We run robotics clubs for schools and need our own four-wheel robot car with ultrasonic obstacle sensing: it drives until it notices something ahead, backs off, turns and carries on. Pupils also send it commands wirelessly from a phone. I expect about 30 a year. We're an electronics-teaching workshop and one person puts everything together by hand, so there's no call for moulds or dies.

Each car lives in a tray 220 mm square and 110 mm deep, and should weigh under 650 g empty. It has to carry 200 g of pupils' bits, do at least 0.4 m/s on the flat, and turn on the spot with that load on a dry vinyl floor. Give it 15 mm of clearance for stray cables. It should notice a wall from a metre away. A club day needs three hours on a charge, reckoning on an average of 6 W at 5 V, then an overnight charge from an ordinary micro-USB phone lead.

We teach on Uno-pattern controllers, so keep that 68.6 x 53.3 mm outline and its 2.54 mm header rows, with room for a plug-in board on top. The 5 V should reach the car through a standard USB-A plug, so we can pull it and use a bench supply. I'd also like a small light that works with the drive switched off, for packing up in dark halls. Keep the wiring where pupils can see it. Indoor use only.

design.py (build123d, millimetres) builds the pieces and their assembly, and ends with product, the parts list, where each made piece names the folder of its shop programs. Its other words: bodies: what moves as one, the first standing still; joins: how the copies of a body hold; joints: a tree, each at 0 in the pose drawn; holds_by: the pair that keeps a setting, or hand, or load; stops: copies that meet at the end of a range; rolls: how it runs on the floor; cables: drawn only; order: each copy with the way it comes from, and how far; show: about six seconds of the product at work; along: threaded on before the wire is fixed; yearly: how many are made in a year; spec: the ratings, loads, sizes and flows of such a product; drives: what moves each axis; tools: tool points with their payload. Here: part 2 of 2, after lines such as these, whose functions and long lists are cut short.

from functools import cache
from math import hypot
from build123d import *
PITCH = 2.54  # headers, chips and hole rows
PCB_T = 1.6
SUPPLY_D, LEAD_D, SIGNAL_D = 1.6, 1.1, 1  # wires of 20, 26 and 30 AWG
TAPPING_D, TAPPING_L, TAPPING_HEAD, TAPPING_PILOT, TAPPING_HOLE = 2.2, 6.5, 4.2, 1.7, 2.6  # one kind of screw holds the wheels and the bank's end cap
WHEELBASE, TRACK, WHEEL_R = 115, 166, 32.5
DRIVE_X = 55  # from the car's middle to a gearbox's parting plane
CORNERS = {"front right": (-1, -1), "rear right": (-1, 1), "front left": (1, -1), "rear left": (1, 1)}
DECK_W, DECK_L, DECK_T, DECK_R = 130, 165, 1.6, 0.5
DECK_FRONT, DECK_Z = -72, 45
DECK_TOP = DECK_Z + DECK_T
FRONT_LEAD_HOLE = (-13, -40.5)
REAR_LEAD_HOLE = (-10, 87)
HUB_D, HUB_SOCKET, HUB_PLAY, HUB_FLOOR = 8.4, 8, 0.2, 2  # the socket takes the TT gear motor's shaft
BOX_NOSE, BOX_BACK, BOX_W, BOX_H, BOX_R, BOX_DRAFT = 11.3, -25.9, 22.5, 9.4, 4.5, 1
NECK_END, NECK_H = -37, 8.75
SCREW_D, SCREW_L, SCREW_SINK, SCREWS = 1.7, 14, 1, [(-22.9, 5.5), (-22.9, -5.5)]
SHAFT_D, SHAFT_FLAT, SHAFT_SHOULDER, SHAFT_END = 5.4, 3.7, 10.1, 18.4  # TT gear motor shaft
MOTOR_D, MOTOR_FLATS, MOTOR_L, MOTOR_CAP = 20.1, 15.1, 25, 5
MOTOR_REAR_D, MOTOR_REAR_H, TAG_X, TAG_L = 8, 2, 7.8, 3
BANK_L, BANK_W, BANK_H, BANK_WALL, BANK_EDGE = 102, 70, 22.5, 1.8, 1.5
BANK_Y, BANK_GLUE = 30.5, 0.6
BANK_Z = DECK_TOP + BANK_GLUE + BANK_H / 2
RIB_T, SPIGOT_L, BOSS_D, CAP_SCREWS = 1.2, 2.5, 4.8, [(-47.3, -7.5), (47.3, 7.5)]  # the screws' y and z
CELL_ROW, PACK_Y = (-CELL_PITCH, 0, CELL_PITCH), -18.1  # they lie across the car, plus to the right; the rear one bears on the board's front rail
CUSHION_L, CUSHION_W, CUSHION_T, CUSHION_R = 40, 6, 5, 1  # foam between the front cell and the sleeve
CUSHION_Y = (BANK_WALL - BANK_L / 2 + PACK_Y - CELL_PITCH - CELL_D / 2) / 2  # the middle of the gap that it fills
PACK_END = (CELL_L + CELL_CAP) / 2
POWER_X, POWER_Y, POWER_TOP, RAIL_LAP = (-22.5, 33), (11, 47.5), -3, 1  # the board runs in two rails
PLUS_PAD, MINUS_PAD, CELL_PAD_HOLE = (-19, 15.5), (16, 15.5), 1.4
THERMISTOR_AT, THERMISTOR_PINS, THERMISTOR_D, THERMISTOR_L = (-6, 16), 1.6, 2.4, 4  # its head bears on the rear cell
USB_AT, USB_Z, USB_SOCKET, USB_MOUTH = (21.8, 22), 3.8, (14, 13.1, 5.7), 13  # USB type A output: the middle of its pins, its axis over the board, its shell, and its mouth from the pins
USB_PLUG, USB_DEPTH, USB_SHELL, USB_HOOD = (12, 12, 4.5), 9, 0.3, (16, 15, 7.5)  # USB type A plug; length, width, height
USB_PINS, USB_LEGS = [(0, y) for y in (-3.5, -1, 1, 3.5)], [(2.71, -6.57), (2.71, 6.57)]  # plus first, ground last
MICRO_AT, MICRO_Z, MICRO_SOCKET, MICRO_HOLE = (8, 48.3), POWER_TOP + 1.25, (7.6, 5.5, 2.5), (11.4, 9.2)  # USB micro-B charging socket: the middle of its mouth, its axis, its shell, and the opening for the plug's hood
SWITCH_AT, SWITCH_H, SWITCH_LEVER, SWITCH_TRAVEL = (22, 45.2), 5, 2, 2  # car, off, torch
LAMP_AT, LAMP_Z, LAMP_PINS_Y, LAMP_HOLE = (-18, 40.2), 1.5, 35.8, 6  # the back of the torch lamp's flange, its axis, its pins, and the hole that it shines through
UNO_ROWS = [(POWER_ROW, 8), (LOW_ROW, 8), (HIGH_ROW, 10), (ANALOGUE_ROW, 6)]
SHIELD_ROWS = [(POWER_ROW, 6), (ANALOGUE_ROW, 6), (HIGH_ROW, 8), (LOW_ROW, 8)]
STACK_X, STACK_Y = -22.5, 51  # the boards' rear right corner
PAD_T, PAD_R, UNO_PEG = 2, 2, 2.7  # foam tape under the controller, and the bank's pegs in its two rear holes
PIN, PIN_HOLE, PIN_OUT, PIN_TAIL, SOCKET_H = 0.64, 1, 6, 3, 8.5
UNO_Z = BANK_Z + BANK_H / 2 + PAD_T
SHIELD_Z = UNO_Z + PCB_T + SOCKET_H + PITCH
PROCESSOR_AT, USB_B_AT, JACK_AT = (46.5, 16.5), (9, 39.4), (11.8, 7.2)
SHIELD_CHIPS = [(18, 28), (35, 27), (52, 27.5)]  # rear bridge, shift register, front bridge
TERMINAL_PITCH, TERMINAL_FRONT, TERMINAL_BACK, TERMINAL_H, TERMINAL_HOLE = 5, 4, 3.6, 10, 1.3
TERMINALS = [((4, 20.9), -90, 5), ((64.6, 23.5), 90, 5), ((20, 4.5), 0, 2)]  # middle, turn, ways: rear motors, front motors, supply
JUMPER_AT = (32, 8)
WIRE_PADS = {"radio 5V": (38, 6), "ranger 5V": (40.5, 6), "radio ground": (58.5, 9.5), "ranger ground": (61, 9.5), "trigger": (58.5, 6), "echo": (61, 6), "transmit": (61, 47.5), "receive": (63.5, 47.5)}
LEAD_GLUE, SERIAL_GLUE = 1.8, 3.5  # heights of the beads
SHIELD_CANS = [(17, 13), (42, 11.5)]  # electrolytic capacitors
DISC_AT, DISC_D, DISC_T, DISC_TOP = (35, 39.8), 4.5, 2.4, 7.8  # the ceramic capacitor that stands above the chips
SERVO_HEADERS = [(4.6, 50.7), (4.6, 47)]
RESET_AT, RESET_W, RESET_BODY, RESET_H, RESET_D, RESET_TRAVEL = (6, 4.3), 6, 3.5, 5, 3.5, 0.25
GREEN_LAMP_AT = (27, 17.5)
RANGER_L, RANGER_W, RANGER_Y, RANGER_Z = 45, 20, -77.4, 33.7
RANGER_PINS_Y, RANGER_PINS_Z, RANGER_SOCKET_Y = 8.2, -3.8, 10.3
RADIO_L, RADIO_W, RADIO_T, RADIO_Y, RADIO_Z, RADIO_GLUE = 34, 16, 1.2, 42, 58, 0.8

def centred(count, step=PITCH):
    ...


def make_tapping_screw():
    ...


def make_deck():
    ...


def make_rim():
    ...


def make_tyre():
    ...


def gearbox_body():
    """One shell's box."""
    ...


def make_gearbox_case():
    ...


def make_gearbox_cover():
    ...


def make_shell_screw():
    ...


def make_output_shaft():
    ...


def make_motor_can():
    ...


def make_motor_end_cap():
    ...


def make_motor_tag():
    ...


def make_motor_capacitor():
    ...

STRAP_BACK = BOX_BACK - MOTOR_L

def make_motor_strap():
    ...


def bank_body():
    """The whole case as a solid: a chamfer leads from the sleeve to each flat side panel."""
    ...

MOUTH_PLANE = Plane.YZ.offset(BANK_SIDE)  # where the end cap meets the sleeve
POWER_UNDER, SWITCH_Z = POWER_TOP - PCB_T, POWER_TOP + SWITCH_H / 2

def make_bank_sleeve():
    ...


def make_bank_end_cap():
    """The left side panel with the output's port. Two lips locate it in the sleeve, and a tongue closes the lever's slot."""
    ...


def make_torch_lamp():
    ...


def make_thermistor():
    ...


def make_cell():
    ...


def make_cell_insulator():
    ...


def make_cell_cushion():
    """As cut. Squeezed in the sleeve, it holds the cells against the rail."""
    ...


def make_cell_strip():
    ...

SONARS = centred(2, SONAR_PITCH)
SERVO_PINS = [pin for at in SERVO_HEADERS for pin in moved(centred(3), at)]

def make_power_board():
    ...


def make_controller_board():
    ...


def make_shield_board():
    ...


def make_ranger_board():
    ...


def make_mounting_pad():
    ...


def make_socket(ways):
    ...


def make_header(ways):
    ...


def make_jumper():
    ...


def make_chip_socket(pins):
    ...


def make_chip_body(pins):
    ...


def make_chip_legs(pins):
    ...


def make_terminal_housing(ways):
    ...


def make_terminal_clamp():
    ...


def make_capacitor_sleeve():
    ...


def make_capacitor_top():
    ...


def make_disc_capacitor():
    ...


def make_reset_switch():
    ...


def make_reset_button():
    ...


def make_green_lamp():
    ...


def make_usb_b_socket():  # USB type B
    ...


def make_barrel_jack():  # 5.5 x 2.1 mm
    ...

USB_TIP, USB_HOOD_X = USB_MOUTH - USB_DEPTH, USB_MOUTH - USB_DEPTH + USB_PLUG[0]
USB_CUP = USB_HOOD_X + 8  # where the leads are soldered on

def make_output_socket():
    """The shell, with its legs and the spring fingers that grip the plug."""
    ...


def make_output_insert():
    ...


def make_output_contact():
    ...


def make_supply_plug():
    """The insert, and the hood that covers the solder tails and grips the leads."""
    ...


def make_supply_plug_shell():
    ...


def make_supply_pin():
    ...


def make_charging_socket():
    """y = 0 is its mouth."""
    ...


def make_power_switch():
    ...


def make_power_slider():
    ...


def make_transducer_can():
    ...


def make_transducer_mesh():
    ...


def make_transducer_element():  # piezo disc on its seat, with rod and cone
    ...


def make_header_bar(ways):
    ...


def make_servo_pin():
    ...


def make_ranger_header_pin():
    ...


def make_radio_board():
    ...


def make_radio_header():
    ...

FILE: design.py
# ---------------------------------------------------------------- hot-melt glue

def make_drive_glue():
    """In the gearbox's frame, with the deck on +y."""
    top = DECK_Z - WHEEL_R
    with BuildPart() as glue:
        with BuildSketch(Plane.XZ.offset(-top)):
            with Locations((-5, 0)):
                RectangleRounded(34, 2 * BOX_H - 0.6, 2.5)
        extrude(amount=4)
        fillet(glue.faces().sort_by(Axis.Y)[0].edges(), 1.2)
        with Locations(Rot(0, 0, 0), Rot(180, 0, 0)):
            add(gearbox_body(), mode=Mode.SUBTRACT)
    return glue.part


def make_bank_glue():
    """The bead under the bank's front end, in its frame."""
    with BuildPart() as glue:
        with BuildSketch(Plane.XY.offset(-BANK_H / 2 - BANK_GLUE)):
            with Locations((0, 7 - BANK_L / 2)):
                RectangleRounded(BANK_W + 3, 18, 4)
        extrude(amount=3)
        fillet(glue.faces().sort_by(Axis.Z)[-1].edges(), 1.4)
        add(bank_body(), mode=Mode.SUBTRACT)
    return glue.part


def make_rear_glue():
    with BuildPart() as glue:
        with BuildSketch():
            SlotOverall(BANK_W - 14, 12)
        extrude(amount=BANK_GLUE)
    return glue.part


SOCKET_Y = RANGER_Y - RANGER_PINS_Z  # the ranger's socket, on the deck's edge


def make_ranger_glue():
    """Runs round the socket and along its wires; z = 0 is the deck's top."""
    with BuildPart() as glue:
        with BuildSketch(Plane.XY.offset(-DECK_T)) as puddle:
            Polygon((-9, -75), (11, -75), (15, -68), (10, -53), (5, -47), (0, -50), (2, -62), (-8, -68), align=None)
            fillet(puddle.vertices(), 3)
        extrude(amount=DECK_T + 2.2)
        fillet(glue.faces().sort_by(Axis.Z)[-1].edges(), 1.8)
        with Locations((0, DECK_FRONT, 0)):
            Box(DECK_W, DECK_L, 2 * DECK_T, align=(Align.CENTER, Align.MIN, Align.MAX), mode=Mode.SUBTRACT)
        with Locations((0, SOCKET_Y + PITCH / 2 - 0.02, 0)):
            Box(4 * PITCH, 2 * PITCH, 2 * SOCKET_H, align=(Align.CENTER, Align.MAX, Align.CENTER), mode=Mode.SUBTRACT)
    return glue.part


def pad_glue(high, *corners):
    """A bead on the shield; the wires are bedded in it at their pads."""
    with BuildPart() as glue:
        with BuildSketch() as puddle:
            Polygon(*corners, align=None)
            fillet(puddle.vertices(), 0.8 * high)
        extrude(amount=high)
        fillet(glue.faces().sort_by(Axis.Z)[-1].edges(), 0.6 * high)
    return glue.part


def make_lead_glue():
    return pad_glue(LEAD_GLUE, (36, 3.8), (63, 3.8), (63, 10.9), (54, 10.9), (50, 8), (36, 8))


def make_serial_glue():
    return pad_glue(SERIAL_GLUE, (58, 39), (66, 39), (66, 49.6), (58, 49.6))


def make_radio_glue():
    """Between the radio's back and the bank's side, in the radio's frame."""
    with BuildPart() as glue:
        with BuildSketch():
            RectangleRounded(RADIO_L - 4, RADIO_W - 3, 3)
        extrude(amount=-RADIO_GLUE)
    return glue.part


# ---------------------------------------------------------------- places

def frame(origin, x, z):
    return Location(Plane(origin, x_dir=x, z_dir=z))


DRIVES = [frame((side * DRIVE_X, end * WHEELBASE / 2, WHEEL_R), (0, end, 0), (side, 0, 0)) for side, end in CORNERS.values()]
FLIP = Rot(180, 0, 0)
MOTOR = frame((BOX_BACK, 0, 0), (0, 1, 0), (1, 0, 0))  # in a drive
BANK = Pos(0, BANK_Y, BANK_Z)
UNO = Location((STACK_X, STACK_Y, UNO_Z), -90)
SHIELD = Location((STACK_X, STACK_Y, SHIELD_Z), -90)
RANGER = frame((0, RANGER_Y, RANGER_Z), (1, 0, 0), (0, -1, 0))
RADIO = frame((-BANK_W / 2 - RADIO_GLUE, RADIO_Y, RADIO_Z), (0, -1, 0), (-1, 0, 0))
OUTPUT = BANK * Pos(*USB_AT, POWER_TOP + USB_Z)
RANGER_SOCKET = RANGER * frame((0, RANGER_SOCKET_Y + SOCKET_H, RANGER_PINS_Z), (1, 0, 0), (0, -1, 0))
RADIO_SOCKET = RADIO * frame((RADIO_L / 2 + SOCKET_H, 0, RADIO_T + PITCH / 2), (0, 1, 0), (-1, 0, 0))


def on(board, at, turn=0):
    """On a board's top."""
    return board * Location((*at, PCB_T), turn)


def middle(front, ways):
    return front[0] - (ways - 1) * PITCH / 2, front[1]


def copies(piece, places):
    return [place * piece for place in places]


def in_drives(piece, *places):
    return [drive * place * piece for drive in DRIVES for place in places or [Pos()]]


if __name__ == "__main__":
    wheel = Pos(0, 0, TRACK / 2 - DRIVE_X)
    chips = [on(SHIELD, at) for at in SHIELD_CHIPS]
    terminals = [on(SHIELD, at, turn) for at, turn, _ in TERMINALS]
    clamps = [place * Pos(at) for place, (_, _, ways) in zip(terminals, TERMINALS) for at in centred(ways, TERMINAL_PITCH)]
    processor, switch = on(UNO, PROCESSOR_AT, -90), BANK * Pos(*SWITCH_AT, POWER_TOP)
    sockets = [on(UNO, middle(*strip)) for strip in UNO_ROWS]
    headers = [SHIELD * Pos(*middle(*strip)) * FLIP for strip in SHIELD_ROWS]
    contacts = [OUTPUT * Pos(at) for at in USB_PINS]
    cans, sonars = [on(SHIELD, at) for at in SHIELD_CANS], [on(RANGER, at) for at in SONARS]
    assembly = Compound(children=[
        Location((0, 0, DECK_Z)) * make_deck(),  # Deck-1
        *in_drives(make_tyre(), wheel),  # Tyre
        *in_drives(make_rim(), wheel),  # Rim
        *in_drives(make_tapping_screw(), Pos(0, 0, SHAFT_END + HUB_FLOOR)),  # Wheel screw
        *in_drives(make_gearbox_case()),  # Gearbox case
        *in_drives(make_gearbox_cover(), FLIP),  # Gearbox cover
        *in_drives(make_shell_screw(), *[Pos(x, y, SCREW_SINK - BOX_H) * FLIP for x, y in SCREWS]),  # Shell screw
        *in_drives(make_output_shaft()),  # Output shaft
        *in_drives(make_motor_can(), MOTOR),  # Motor can
        *in_drives(make_motor_end_cap(), MOTOR),  # Motor end cap
        *in_drives(make_motor_tag(), *[MOTOR * Pos(x, 0, -MOTOR_L) for x in (-TAG_X, TAG_X)]),  # Motor tag
        *in_drives(make_motor_capacitor(), MOTOR),  # Motor capacitor
        *in_drives(make_motor_strap()),  # Motor strap
        *copies(make_drive_glue(), [drive * Rot(180 * (side * end < 0), 0, 0) for drive, (side, end) in zip(DRIVES, CORNERS.values())]),  # Drive glue
        BANK * make_bank_sleeve(),  # Bank sleeve-1
        BANK * make_bank_end_cap(),  # Bank end cap-1
        *copies(make_tapping_screw(), [BANK * Location(MOUTH_PLANE) * Pos(*at, BANK_WALL) for at in CAP_SCREWS]),  # End cap screw
        BANK * make_bank_glue(),  # Bank glue-1
        Pos(0, BANK_Y + 28, DECK_TOP) * make_rear_glue(),  # Rear glue-1
        *copies(make_cell(), [BANK * frame((PACK_END, PACK_Y + y, 0), (0, 1, 0), (-1, 0, 0)) for y in CELL_ROW]),  # Cell
        *copies(make_cell_strip(), [BANK * frame((s * PACK_END, PACK_Y, 0), (0, 1, 0), (s, 0, 0)) for s in (1, -1)]),  # Cell strip
        BANK * frame((-PACK_END, PACK_Y, 0), (0, 1, 0), (1, 0, 0)) * make_cell_insulator(),  # Cell insulator-1
        BANK * frame((0, CUSHION_Y - CUSHION_T / 2, 0), (1, 0, 0), (0, 1, 0)) * make_cell_cushion(),  # Cell cushion-1
        BANK * Pos(0, 0, POWER_UNDER) * make_power_board(),  # Power board-1
        OUTPUT * make_output_socket(),  # Output socket-1
        OUTPUT * make_output_insert(),  # Output insert-1
        *copies(make_output_contact(), contacts),  # Output contact
        BANK * Location((*LAMP_AT, LAMP_Z), -90) * make_torch_lamp(),  # Torch lamp-1
        BANK * Pos(THERMISTOR_AT) * make_thermistor(),  # Cell thermistor-1
        BANK * Pos(*MICRO_AT, POWER_TOP) * make_charging_socket(),  # Charging socket-1
        switch * make_power_switch(),  # Power switch-1
        switch * make_power_slider(),  # Power slider-1
        OUTPUT * make_supply_plug(),  # Supply plug-1
        OUTPUT * make_supply_plug_shell(),  # Supply plug shell-1
        *copies(make_supply_pin(), contacts),  # Supply pin
        UNO * Pos(0, 0, -PAD_T) * make_mounting_pad(),  # Mounting pad-1
        UNO * make_controller_board(),  # Controller board-1
        *copies(make_socket(8), sockets[:2]),  # Socket 8-way
        sockets[2] * make_socket(10),  # Socket 10-way-1
        *copies(make_socket(6), [sockets[3], RADIO_SOCKET]),  # Socket 6-way
        processor * make_chip_socket(28),  # Processor socket-1
        processor * make_chip_body(28),  # Processor-1
        processor * make_chip_legs(28),  # Processor legs-1
        on(UNO, USB_B_AT) * make_usb_b_socket(),  # Programming socket-1
        on(UNO, JACK_AT) * make_barrel_jack(),  # Barrel jack-1
        SHIELD * make_shield_board(),  # Shield board-1
        *copies(make_header(6), headers[:2]),  # Header 6-way
        *copies(make_header(8), headers[2:]),  # Header 8-way
        on(SHIELD, JUMPER_AT) * make_header(2),  # Jumper header-1
        on(SHIELD, JUMPER_AT) * Pos(0, 0, PITCH) * make_jumper(),  # Jumper-1
        *copies(make_chip_socket(16), chips),  # Chip socket
        *copies(make_chip_body(16), chips[::2]),  # Motor driver
        *copies(make_chip_legs(16), chips[::2]),  # Motor driver legs
        chips[1] * make_chip_body(16),  # Shift register-1
        chips[1] * make_chip_legs(16),  # Shift register legs-1
        *copies(make_terminal_housing(5), terminals[:2]),  # Motor terminal
        *copies(make_terminal_clamp(), clamps[:10]),  # Motor terminal clamp
        terminals[2] * make_terminal_housing(2),  # Supply terminal-1
        *copies(make_terminal_clamp(), clamps[10:]),  # Supply terminal clamp
        *copies(make_capacitor_sleeve(), cans),  # Bulk capacitor
        *copies(make_capacitor_top(), cans),  # Bulk capacitor top
        on(SHIELD, DISC_AT) * make_disc_capacitor(),  # Disc capacitor-1
        *copies(make_header_bar(3), [on(SHIELD, at) * FLIP for at in SERVO_HEADERS]),  # Servo header
        *copies(make_servo_pin(), [on(SHIELD, at) for at in SERVO_PINS]),  # Servo header pin
        on(SHIELD, RESET_AT) * make_reset_switch(),  # Reset switch-1
        on(SHIELD, RESET_AT) * make_reset_button(),  # Reset button-1
        on(SHIELD, GREEN_LAMP_AT) * make_green_lamp(),  # Power lamp-1
        on(SHIELD, (0, 0)) * make_lead_glue(),  # Lead glue-1
        on(SHIELD, (0, 0)) * make_serial_glue(),  # Serial glue-1
        RANGER * make_ranger_board(),  # Ranger board-1
        *copies(make_transducer_can(), sonars),  # Transducer can
        *copies(make_transducer_mesh(), sonars),  # Transducer mesh
        *copies(make_transducer_element(), sonars),  # Transducer element
        RANGER * Pos(0, RANGER_PINS_Y) * make_header_bar(4),  # Ranger header-1
        *copies(make_ranger_header_pin(), [RANGER * Pos(x, RANGER_PINS_Y) for x, _ in centred(4)]),  # Ranger header pin
        RANGER_SOCKET * make_socket(4),  # Ranger socket-1
        Pos(0, 0, DECK_TOP) * make_ranger_glue(),  # Ranger glue-1
        RADIO * make_radio_board(),  # Radio module-1
        RADIO * make_radio_header(),  # Radio header-1
        RADIO * make_radio_glue(),  # Radio glue-1
    ])


# ---------------------------------------------------------------- wiring

def spot(place, *point):
    return tuple(round(v, 2) for v in (place * Pos(*point)).position)


def wire(colour, d, *points):
    """A lead on the frame, through its points."""
    chords = [(Vector(b) - Vector(a)).normalized() for a, b in zip(points, points[1:])]
    ways = [(a + b).normalized() for a, b in zip(chords[:1] + chords, chords + chords[-1:])]
    return {"d": d, "finish": f"{colour} plastic", "through": [["frame", [round(v, 2) for v in at], [round(v, 3) for v in way]] for at, way in zip(points, ways)]}


def pad(name):
    return spot(SHIELD, *WIRE_PADS[name], PCB_T)


def terminal(number, way, y, z):
    at, turn, ways = TERMINALS[number]
    return spot(on(SHIELD, at, turn), centred(ways, TERMINAL_PITCH)[way][0], y, z)


def to_tag(corner, up, off):
    """Under a motor's strap, which holds the lead, and round the end cap to the upper (up = 1) or lower tag; off = 1 on the +x side."""
    side, end = CORNERS[corner]
    gap, ahead = (MOTOR_FLATS / 2 + NECK_H) / 2, 7.5 if up > 0 else 10
    way = [(gap, ahead, -3.5), (gap, ahead, 0), (gap, ahead, 3.5), (8.5, ahead - 2, 8), (7.5, 2, 9.5), (5, -0, 9.5), (1, -TAG_L / 2, TAG_X)]
    return [(side * DRIVE_X + off * x, end * (WHEELBASE / 2 + STRAP_BACK + y), WHEEL_R + up * z) for x, y, z in way]


def through(hole, dx, dy):
    """In a hole of the deck, off its middle."""
    return hole[0] + dx, hole[1] + dy, DECK_Z + DECK_T / 2


def tail(socket, ways, way, out):
    return spot(socket, centred(ways)[way][0], 0, -out)


def front_lead(way, *points):
    return wire("black", LEAD_D, terminal(1, way, 0.4, -2.6), terminal(1, way, -4, -3), *points)


def rear_lead(way, *points):
    return wire("black", LEAD_D, terminal(0, way, 0, 3.2), terminal(0, way, -6, 3.2), *points)


def supply_lead(colour, way, *points):
    return wire(colour, SUPPLY_D, terminal(2, way, 0, 3.2), terminal(2, way, -4.5, 3.2), *points, *[spot(OUTPUT, x, USB_PINS[-way][1], 0) for x in (USB_HOOD_X + USB_HOOD[0] + 1, USB_CUP + 4, USB_CUP)])


def ranger_lead(colour, way, name, *points):
    return wire(colour, SIGNAL_D, tail(RANGER_SOCKET, 4, way, 1.5), *points, pad(name))


def radio_lead(colour, way, name, *points):
    return wire(colour, SIGNAL_D, tail(RADIO_SOCKET, 6, way, 1.5), tail(RADIO_SOCKET, 6, way, 5), *points, pad(name))


FR, RR, FL, RL = CORNERS

# Rails
#   3.7 V, 5.5 A at most: three cells, by the strips and two leads to the power board's 10 A fuse, protection switch, charger and step-up converter
#   5.1 V, 1.6 A at rated torque and 3.2 A at a start or stall: power board, USB plug, red and black leads to the shield's supply terminal; feeds both bridges
#   5 V logic, 0.15 A: from that rail by the jumper and a Schottky diode to the 5 V pin; feeds the processor, shift register, ranger and radio
# Loads
#   rear left, rear right motor: rear bridge, channels 1 and 2 (1.5 A each; a stalled motor takes 0.76 A); black pairs from the rear terminal through the rear hole
#   front right motor: front bridge, channel 3; black pair from the front terminal's pins through the front hole
#   front left motor: front bridge, channel 4; black pair from the front terminal's pins round the deck's left edge
#   ranger: 5 V red, trigger green (A3), echo white (A4), ground black
#   radio: 5 V red, ground black, its output green (D0), its input white (D1, divided to 3.3 V)
# There are no brakes or encoders. The switch in the bank's rear end cuts the 5.1 V rail; so do empty cells, and the resettable fuse on a short circuit.
# The bridges short the motors to stop them, and the program does so before it reverses.
CABLES = [
    front_lead(0, (-6.5, -26, 77), (-3, -30, 69), (-4, -36, 60), (-11, -40, 52), through(FRONT_LEAD_HOLE, -0.8, 0), (-18.5, -35.5, 38), (-32, -19, 24.5), (-42, -15, 21), (-46, -14.5, 23.5), *to_tag(FR, 1, 1)),
    front_lead(1, (-1, -25, 78.5), (3, -31, 66), (0, -38, 56), (-8, -41, 51), through(FRONT_LEAD_HOLE, 0.8, 0), (-16, -37, 40), (-33, -22, 41), (-42.5, -18, 44), (-46, -17, 41), *to_tag(FR, -1, 1)),
    front_lead(3, (6, -26, 76.5), (9, -26.5, 61), (22, -25.5, 53), (39, -21, 49), (51, -12, 48.5), (63, -9, 49), (71, -10, 42), (75.5, -11, 25.5), (68, -10.5, 21.5), (64.5, -12, 23), *to_tag(FL, 1, 1)),
    front_lead(4, (10.5, -26.5, 76), (13, -27.5, 58), (25, -26, 50), (47, -18, 47.5), (60.5, -12.5, 50), (65.5, -13.5, 47), (66, -15, 44), (63.5, -16.5, 38), *to_tag(FL, -1, 1)),
    rear_lead(0, (5, 63, 81), (0, 72, 74), (-6, 83, 69), through(REAR_LEAD_HOLE, 0.8, 0.8), (-3, 82.5, 37.5), (20, 55, 33), (34.5, 21, 24), (42.5, 17, 22), (46, 15, 25.5), *to_tag(RL, 1, -1)),
    rear_lead(1, (2, 63, 80), (-1.5, 72.5, 73.5), (-7, 82.5, 68), through(REAR_LEAD_HOLE, 0.8, -0.8), (-4.5, 80, 40), (18, 53, 40), (33.5, 22.5, 41.5), (43, 19.5, 43.5), (46.5, 18, 41), *to_tag(RL, -1, -1)),
    rear_lead(3, (-4, 63, 80), (-5, 72, 73), (-10, 82.5, 68), through(REAR_LEAD_HOLE, -0.8, -0.8), (-12, 80, 37), (-22, 53, 32), (-34, 21, 24), (-43, 16.5, 22), (-46, 15, 25), *to_tag(RR, 1, 1)),
    rear_lead(4, (-7, 63, 81), (-7, 72, 74), (-10, 85, 69), through(REAR_LEAD_HOLE, -0.8, 0.8), (-14.5, 81.5, 39), (-24, 54, 40), (-33.5, 23, 41.5), (-43, 18.5, 43.5), (-46, 17.5, 41), *to_tag(RR, -1, 1)),
    supply_lead("red", 0, (-27, 38, 87.5), (-26.5, 49, 83.5), (-17, 59, 75), (0, 62, 71), (22, 61.5, 71), (43, 55, 71), (56, 49.5, 71), (61, 49, 64.5)),
    supply_lead("black", 1, (-28, 33, 87), (-27.5, 48, 80.5), (-19, 61, 73), (0, 64.5, 70.8), (23, 64.5, 71), (44, 60, 71), (56, 56.5, 71), (61, 56, 64.5)),
    ranger_lead("red", 0, "ranger 5V", (-2.5, -69, 54), (6, -62, 50), (4, -53, 50), (3, -44, 55), (1, -38, 64), (-6, -29, 77), (-12, -24, 85), (-17, -14, 90), (-18, 0, 91), (-18.5, 6.5, 91)),
    ranger_lead("green", 1, "trigger", (-0.5, -69, 54), (4.5, -62, 50), (3, -53, 50.5), (4, -44, 56), (7, -38.5, 63), (15.5, -33, 68.5), (14, -26.5, 68.5), (5.5, -26, 66), (-8, -26, 68), (-21, -24, 75), (-26, -20, 83), (-24, -14, 91.5), (-20.5, -9.5, 91.5)),
    ranger_lead("white", 2, "echo", (2, -69, 54), (3, -62, 50), (2, -53, 50), (3.5, -45, 54), (8.5, -39.5, 60), (11.5, -33, 62.5), (6, -28, 61.5), (-7, -28, 60), (-20, -25, 67), (-26, -21, 76), (-27.5, -17, 86.5), (-22.5, -12.5, 90.5)),
    ranger_lead("black", 3, "ranger ground", (3.5, -69, 53.5), (-1.5, -63, 50), (1, -53, 50), (1.5, -44, 55), (-1, -38, 61), (-9, -35, 59), (-23, -33, 58.5), (-33, -28, 65), (-33, -24, 75), (-27, -21, 83), (-20, -17, 90.5), (-16.5, -12.5, 90.5)),
    radio_lead("red", 4, "radio 5V", (-40, -4.5, 54), (-42, -16, 49), (-37, -25, 49), (-29, -29, 50), (-22, -30, 57), (-20, -28, 71), (-19, -23, 81), (-20, -15, 89), (-20, -2, 92), (-19, 9, 92)),
    radio_lead("black", 3, "radio ground", (-39.5, -2.5, 52.5), (-43, -16, 50.5), (-38, -27, 48), (-28, -31, 49), (-20, -31, 58), (-18, -28, 73), (-17, -22, 83), (-16, -16, 91.5), (-15, -11, 91.5)),
    radio_lead("green", 2, "receive", (-38, -4, 61), (-38, -20, 65), (-32, -29, 63), (-23, -33, 60), (-10, -33, 56), (1, -32, 56), (11, -30, 58), (21, -28, 63), (30, -24, 69), (32, -22, 77), (29.5, -21.5, 88.5), (27, -18, 90.5)),
    radio_lead("white", 1, "transmit", (-38, -4, 62.5), (-37.5, -20, 66.5), (-32, -28, 64.5), (-23, -32, 61), (-10, -32, 57.5), (1, -31, 57.5), (11, -29, 60), (19, -27, 65), (27, -24, 71), (28, -22, 79), (26.5, -20, 88), (25.5, -15.5, 89.5)),
    wire("red", SUPPLY_D, *[spot(BANK, *at) for at in ((-PACK_END, 12, 0), (-28.5, 13, 1.2), (-24, 14.4, 2.4), (-20.2, 15.3, 0.8), (*PLUS_PAD, POWER_TOP))]),
    wire("black", SUPPLY_D, *[spot(BANK, *at) for at in ((PACK_END, 12, 0), (27, 13, 1), (21.5, 13.6, 2.4), (17.2, 15, 0.8), (*MINUS_PAD, POWER_TOP))]),
]


# ---------------------------------------------------------------- product

def made(name, material, finish, **more):
    return {name: {"folder": name.lower().replace(" ", "_"), "material": material, "finish": finish, **more}}


def bought(what, *parts):
    """A unit as sold, and its pieces: name, material, finish, grams."""
    return {name: {"bought": what, "material": material, "finish": finish, "grams": grams} for name, material, finish, grams in parts}


def each(name, count, first=1):
    return [f"{name}-{n}" for n in range(first, first + count)]


def put(names, way=None, travel=30):
    return {"put": names if isinstance(names, list) else [names], **({"from": list(way), "travel": travel} if way else {})}


def drive_steps(n, side, end):
    singles = ("Gearbox case", "Gearbox cover", "Output shaft", "Motor can", "Motor end cap", "Motor strap")
    return [
        {"group": f"drive {n}", "steps": [
            put([*[f"{name}-{n}" for name in singles], *each("Shell screw", 2, 2 * n - 1), *each("Motor tag", 2, 2 * n - 1)]),
            put(f"Motor capacitor-{n}", (0, -end, 0), 10)]},
        {"group": f"wheel {n}", "steps": [put(f"Rim-{n}"), put(f"Tyre-{n}", (side, 0, 0))]},
    ]


YELLOW, BLACK, WHITE, BLUE, GLUE = "#f5c400 plastic", "black plastic", "white plastic", "#1f78c8 plastic", "#d8d4de plastic"
ABOVE, BELOW, AHEAD, BEHIND, RIGHT, LEFT = (0, 0, 1), (0, 0, -1), (0, -1, 0), (0, 1, 0), (-1, 0, 0), (1, 0, 0)
NUMBERED = [(n, corner, side, end) for n, (corner, (side, end)) in enumerate(CORNERS.items(), 1)]
UNO_SOCKETS = [*each("Socket 8-way", 2), "Socket 10-way-1", "Socket 6-way-1"]
SHIELD_HEADERS = [*each("Header 6-way", 2), *each("Header 8-way", 2)]
CHIPS = [("Motor driver", 1, 1), ("Shift register", 1, 2), ("Motor driver", 2, 3)]  # name, copy, socket

product = {
    "name": "Four-wheel skid-steer ultrasonic robot car",
    "yearly": 30,  # built by hand to order
    "pieces": {
        **made("Deck", "phenolic laminate", "#8a5a2e plastic"),  # plain sheet, without copper
        **made("Rim", "PA12", YELLOW),  # dyed
        **made("Bank sleeve", "PA12", WHITE),
        **made("Bank end cap", "PA12", WHITE),
        **made("Cell strip", "steel DC01", "nickel"),  # the strip is sold plated
        **made("Cell insulator", "card", "#4f7a5c plastic"),  # self-adhesive fish paper
        **made("Cell cushion", "foam", "grey foam"),  # self-adhesive on the cell's side
        **made("Mounting pad", "foam", "grey foam"),
        **made("Power board", "FR4", "green plastic"),
        **made("Controller board", "FR4", "#14507a plastic"),
        **made("Shield board", "FR4", "#14507a plastic"),
        **made("Ranger board", "FR4", "#14507a plastic"),
        **{name: {"bought": f"TAPPING {TAPPING_D}x{TAPPING_L}"} for name in ("Wheel screw", "End cap screw")},
        **bought("model car tyre 65 x 26 with block tread, for a 52 mm rim", ("Tyre", "rubber NR", "black rubber", 19)),
        **bought("TT gear motor 1:48 with cradle and strap, 3-6 V, 200 rpm, 1 A, double shaft",
                 ("Gearbox case", "abs", "#e8d62c plastic", 5.3), ("Gearbox cover", "abs", "#e8d62c plastic", 5.3), ("Shell screw", "steel", "zinc steel", 0.2), ("Output shaft", "nylon", WHITE, 1),
                 ("Motor can", "steel", "zinc steel", 15.4), ("Motor end cap", "nylon", BLACK, 1.5), ("Motor tag", "brass", "brass", 0.03), ("Motor strap", "TPU", "clear", 0.4)),
        **bought("ceramic disc capacitor 100 nF 50 V", ("Motor capacitor", "ceramic", "#c8781e plastic", 0.15)),
        **bought("dipped ceramic capacitor 100 nF 50 V, leads 2.5 apart", ("Disc capacitor", "ceramic", "#e8a050 plastic", 0.15)),
        **bought("18650 lithium-ion cell 3.7 V 2.2 Ah", ("Cell", "steel", "#8a3cc0 plastic", 44)),
        **bought("NTC thermistor 10k, epoxy bead on insulated leads", ("Cell thermistor", "epoxy", BLACK, 0.05)),
        **bought("USB-A socket, right angle, high-current contacts, 5 A", ("Output socket", "stainless steel 304", "nickel", 1.2), ("Output insert", "pbt", WHITE, 0.5), ("Output contact", "phosphor bronze", "gold", 0.03)),
        **bought("white LED 5 mm, 3.1 V 20 mA", ("Torch lamp", "epoxy", "clear", 0.3)),
        **bought("USB micro-B socket, right angle, surface mount", ("Charging socket", "stainless steel 304", "nickel", 0.4)),
        **bought("side-lever slide switch, one pole, three positions, 0.3 A", ("Power switch", "steel", "nickel", 0.5), ("Power slider", "acetal", BLACK, 0.05)),
        **bought("USB-A plug with solder tails and hood, high-current contacts, 5 A", ("Supply plug", "pbt", BLACK, 1.8), ("Supply plug shell", "stainless steel 304", "nickel", 0.9), ("Supply pin", "brass", "gold", 0.03)),
        **{name: entry for ways in (6, 8, 10) for name, entry in bought(f"socket strip, {ways} ways at 2.54 mm, 3 A", (f"Socket {ways}-way", "pbt", BLACK, 0.05 * ways)).items()},
        **{name: entry for ways in (6, 8) for name, entry in bought(f"pin strip, {ways} ways at 2.54 mm, 3 A", (f"Header {ways}-way", "brass", BLACK, 0.06 * ways)).items()},
        **bought("pin strip, 2 ways at 2.54 mm, 3 A", ("Jumper header", "brass", BLACK, 0.12)),
        **bought("pin strip, 3 ways at 2.54 mm, 3 A", ("Servo header", "pbt", BLACK, 0.06), ("Servo header pin", "brass", "tin", 0.04)),
        **bought("tactile switch 6 x 6 x 5, surface mount, 1.6 N", ("Reset switch", "pa6", "#55555a plastic", 0.25), ("Reset button", "pom", BLACK, 0.03)),
        **bought("jumper link 2.54 mm, 3 A", ("Jumper", "pbt", "#e6cf55 plastic", 0.15)),
        **bought("DIP-28 socket", ("Processor socket", "pbt", BLACK, 1.4)),
        **bought("microcontroller ATmega328P-PU, DIP-28", ("Processor", "epoxy", "#26262a plastic", 1.7), ("Processor legs", "copper", "tin", 0.5)),
        **bought("USB-B socket, right angle", ("Programming socket", "brass", "nickel", 3.3)),
        **bought("barrel jack 5.5 x 2.1, right angle", ("Barrel jack", "pbt", BLACK, 1.4)),
        **bought("DIP-16 socket", ("Chip socket", "pbt", BLACK, 0.8)),
        **bought("dual MOSFET H-bridge MX1919, DIP-16, 2 to 9.6 V, 0.4 ohm, 1.5 A a channel", ("Motor driver", "epoxy", "#26262a plastic", 0.8), ("Motor driver legs", "copper", "tin", 0.3)),
        **bought("shift register 74HC595, DIP-16", ("Shift register", "epoxy", "#26262a plastic", 0.8), ("Shift register legs", "copper", "tin", 0.3)),
        **bought("screw terminal KF301, 5 ways at 5 mm, 10 A", ("Motor terminal", "pa66", BLUE, 1.3), ("Motor terminal clamp", "brass", "tin", 0.6)),
        **bought("screw terminal KF301, 2 ways at 5 mm, 10 A", ("Supply terminal", "pa66", BLUE, 0.5), ("Supply terminal clamp", "brass", "tin", 0.6)),
        **bought("electrolytic capacitor 100 uF 16 V, 6.3 x 7", ("Bulk capacitor", "aluminium", BLACK, 0.4), ("Bulk capacitor top", "aluminium", "aluminium", 0.02)),
        **bought("green LED 3 mm, 2.1 V 20 mA", ("Power lamp", "epoxy", "#5fb878 plastic", 0.15)),
        **bought("ultrasonic transducer 40 kHz, 16 mm", ("Transducer can", "aluminium", "aluminium", 1.4), ("Transducer mesh", "steel", "#2b2b2e plastic", 0.2), ("Transducer element", "brass", "aluminium", 0.4)),
        **bought("right-angle pin strip, 4 ways at 2.54 mm", ("Ranger header", "pbt", BLACK, 0.08), ("Ranger header pin", "brass", "tin", 0.05)),
        **bought("socket strip, 4 ways at 2.54 mm, 3 A", ("Ranger socket", "pbt", BLACK, 0.2)),
        **bought("Bluetooth serial radio module HC-05, 3.6-6 V 40 mA", ("Radio module", "FR4", "#cfcdbd plastic", 3), ("Radio header", "brass", "#8c8c88 plastic", 0.4)),
        **{name: {"bought": f"hot-melt glue, {grams} g", "material": "EVA", "finish": GLUE, "grams": grams} for name, grams in (("Drive glue", 0.9), ("Bank glue", 1), ("Rear glue", 0.4), ("Ranger glue", 0.7), ("Radio glue", 0.3), ("Lead glue", 0.2), ("Serial glue", 0.25))},
    },
    "bodies": {
        "frame": [],
        **{f"{corner} wheel": [f"{name}-{n}" for name in ("Tyre", "Rim", "Output shaft", "Wheel screw")] for n, corner, _, _ in NUMBERED},
        "reset button": ["Reset button-1"],
        "power slider": ["Power slider-1"],
    },
    "joins": [
        *[[f"{a}-{n}", f"{b}-{n}", how] for n, *_ in NUMBERED for a, b, how in (
            ("Tyre", "Rim", "snap"),  # stretched over the lips; its beads grip their seats by friction
            ("Drive glue", "Gearbox case", "glue"), ("Drive glue", "Gearbox cover", "glue"))],
        *[[f"Motor capacitor-{n}", blade, "solder"] for n, *_ in NUMBERED for blade in each("Motor tag", 2, 2 * n - 1)],
        *[[glue, "Deck-1", "glue"] for glue in (*each("Drive glue", 4), "Bank glue-1", "Rear glue-1", "Ranger glue-1")],
        *[[glue, "Bank sleeve-1", "glue"] for glue in ("Bank glue-1", "Rear glue-1", "Radio glue-1")],
        ["Radio glue-1", "Radio module-1", "glue"], ["Ranger glue-1", "Ranger socket-1", "glue"],
        *[[glue, "Shield board-1", "glue"] for glue in ("Lead glue-1", "Serial glue-1")],
        *[[strip, cell, "weld"] for strip in each("Cell strip", 2) for cell in each("Cell", 3)],  # spot welds
        *[["Cell insulator-1", cell, "glue"] for cell in each("Cell", 3)],
        ["Cell cushion-1", "Cell-1", "glue"],  # the foam's own adhesive
        *[[part, "Power board-1", "solder"] for part in ("Output socket-1", *each("Output contact", 4), "Torch lamp-1", "Charging socket-1", "Power switch-1", "Cell thermistor-1")],
        ["Mounting pad-1", "Bank sleeve-1", "glue"], ["Mounting pad-1", "Controller board-1", "glue"],  # the tape's own adhesive
        *[[pin, f"Servo header-{n}", "press"] for n in (1, 2) for pin in each("Servo header pin", 3, 3 * n - 2)],  # as sold
        # Each press from here on is a plug in spring contacts, and comes apart by hand
        ["Supply plug shell-1", "Output socket-1", "press"],
        *[[part, "Controller board-1", "solder"] for part in (*UNO_SOCKETS, "Processor socket-1", "Programming socket-1", "Barrel jack-1")],
        ["Processor legs-1", "Processor socket-1", "press"],
        *[[part, "Shield board-1", "solder"] for part in (*SHIELD_HEADERS, "Jumper header-1", *each("Chip socket", 3), *each("Motor terminal clamp", 10), *each("Supply terminal clamp", 2), *each("Bulk capacitor", len(SHIELD_CANS)), "Disc capacitor-1", *each("Servo header pin", 6), "Reset switch-1", "Power lamp-1")],
        *[[f"{name} legs-{n}", f"Chip socket-{socket}", "press"] for name, n, socket in CHIPS],
        *[[header, UNO_SOCKETS[k], "press"] for header, k in zip(SHIELD_HEADERS, (0, 3, 2, 1))],
        ["Jumper-1", "Jumper header-1", "press"],
        *[[part, "Ranger board-1", "solder"] for part in (*each("Transducer can", 2), *each("Ranger header pin", 4))],
        *[[pin, "Ranger socket-1", "press"] for pin in each("Ranger header pin", 4)], ["Radio header-1", "Socket 6-way-2", "press"],
    ],
    "joints": [
        *[{"name": f"{corner} wheel", "type": "hinge", "on": "frame", "moves": f"{corner} wheel", "at": list(spot(drive, 0, 0, BOX_H)), "axis": [1, 0, 0]} for drive, corner in zip(DRIVES, CORNERS)],
        {"name": "reset", "type": "slide", "on": "frame", "moves": "reset button", "at": list(spot(SHIELD, *RESET_AT, PCB_T + RESET_H)), "axis": list(BELOW), "range": [0, RESET_TRAVEL], "holds_by": ["Reset button-1", "Reset switch-1"]},
        {"name": "power switch", "type": "slide", "on": "frame", "moves": "power slider", "at": list(spot(BANK, *SWITCH_AT, SWITCH_Z)), "axis": [1, 0, 0], "range": [-SWITCH_TRAVEL, SWITCH_TRAVEL], "holds_by": ["Power slider-1", "Power switch-1"]},
    ],
    "stops": [{"joint": "power switch", "at": at, "between": ["Power slider-1", "Power switch-1"]} for at in (-SWITCH_TRAVEL, SWITCH_TRAVEL)],
    # On 6 V a gear motor stalls at 1 A and 0.08 N m, and a quarter of that may last. Here bridge and leads leave 4.6 V at stall: 0.76 A and 0.057 N m; free, the wheels turn at 160 rpm.
    "drives": [{"joint": f"{corner} wheel", "by": [f"Motor can-{n}", f"Output shaft-{n}"], "rated": 0.02, "peak": 0.057, "speed": 960, "brake": False} for n, corner, _, _ in NUMBERED],

    "rolls": {"along": list(AHEAD), "wheels": [[f"{corner} wheel", f"Tyre-{n}"] for n, corner, _, _ in NUMBERED]},
    "tools": [{"on": "Deck-1", "at": [0, -35, DECK_TOP], "payload_kg": 0.2}],
    "cables": CABLES,
    # A jig holds the four shafts parallel while the gear motors' glue cools
    # The leads are soldered on before the drives are glued, the bank is shut or the pads are glued; they have no steps here
    "order": [
        *[step for n, _, side, end in NUMBERED for step in drive_steps(n, side, end)],
        {"group": "cell pack", "steps": [put("Cell strip-1"), *[put(cell, RIGHT) for cell in each("Cell", 3)], put("Cell insulator-1", RIGHT), put("Cell strip-2", RIGHT), put("Cell cushion-1", AHEAD)]},
        {"group": "power board", "steps": [put("Power board-1"), put(["Output socket-1", "Output insert-1", *each("Output contact", 4)], ABOVE), put(["Torch lamp-1", "Charging socket-1", "Cell thermistor-1"], ABOVE), put(["Power switch-1", "Power slider-1"], ABOVE)]},
        {"group": "wired pack", "steps": [put("@cell pack"), put("@power board", BEHIND)]},
        {"group": "power bank", "steps": [
            put("Bank sleeve-1"), put("@wired pack", LEFT, BANK_W + 10), put("Bank end cap-1", LEFT), put(each("End cap screw", 2), LEFT)]},
        {"group": "controller", "steps": [put("Controller board-1"), *[put(name, ABOVE) for name in (*UNO_SOCKETS, "Processor socket-1", "Programming socket-1", "Barrel jack-1")], put(["Processor-1", "Processor legs-1"], ABOVE)]},
        {"group": "shield", "steps": [
            put("Shield board-1"), put(["Reset switch-1", "Reset button-1"], ABOVE), put([*each("Chip socket", 3), "Power lamp-1", "Jumper header-1", "Disc capacitor-1"], ABOVE),
            *[put([f"Servo header-{n}", *each("Servo header pin", 3, 3 * n - 2)], ABOVE) for n in (1, 2)],
            *[put([f"Bulk capacitor-{n}", f"Bulk capacitor top-{n}"], ABOVE) for n in range(1, len(SHIELD_CANS) + 1)],
            *[put([f"{name}-{n}", *each(f"{name} clamp", ways, ways * (n - 1) + 1)], ABOVE) for name, n, ways in (("Motor terminal", 1, 5), ("Motor terminal", 2, 5), ("Supply terminal", 1, 2))],
            put(SHIELD_HEADERS, BELOW), *[put([f"{name}-{n}", f"{name} legs-{n}"], ABOVE) for name, n, _ in CHIPS], put("Jumper-1", ABOVE)]},
        {"group": "ranger", "steps": [
            put("Ranger board-1"), *[put([f"Transducer {part}-{n}" for part in ("can", "mesh", "element")], AHEAD) for n in (1, 2)],
            put(["Ranger header-1", *each("Ranger header pin", 4)], BEHIND)]},
        put("Deck-1"),
        put(each("Drive glue", 4), BELOW), *[put(f"@drive {n}", BELOW) for n, *_ in NUMBERED],
        *[put(name, (side, 0, 0)) for n, _, side, _ in NUMBERED for name in (f"@wheel {n}", f"Wheel screw-{n}")],
        put(["Bank glue-1", "Rear glue-1"], ABOVE), put("@power bank", ABOVE),
        put("Radio glue-1", RIGHT, 20), put(["Radio module-1", "Radio header-1"], RIGHT, 20), put("Socket 6-way-2", AHEAD, 15),
        put("Mounting pad-1", ABOVE), put("@controller", ABOVE), put("@shield", ABOVE),
        put("Ranger glue-1", AHEAD), put("Ranger socket-1", AHEAD), put("@ranger", BELOW), put(["Lead glue-1", "Serial glue-1"], ABOVE),
        put(["Supply plug-1", "Supply plug shell-1", *each("Supply pin", 4)], LEFT, 12),
    ],
    "show": [{"move": {"power switch": SWITCH_TRAVEL}, "seconds": 0.4}, {"move": {"roll": 300}, "seconds": 2}, {"move": {"roll": 300}, "seconds": 0.4}, {"move": {"roll": 150}, "seconds": 1.2}, {"move": {"roll": 400}, "seconds": 2}],
    "spec": {"grams": 560, "volts": 5, "watts": 6, "run_hours": 3},
}
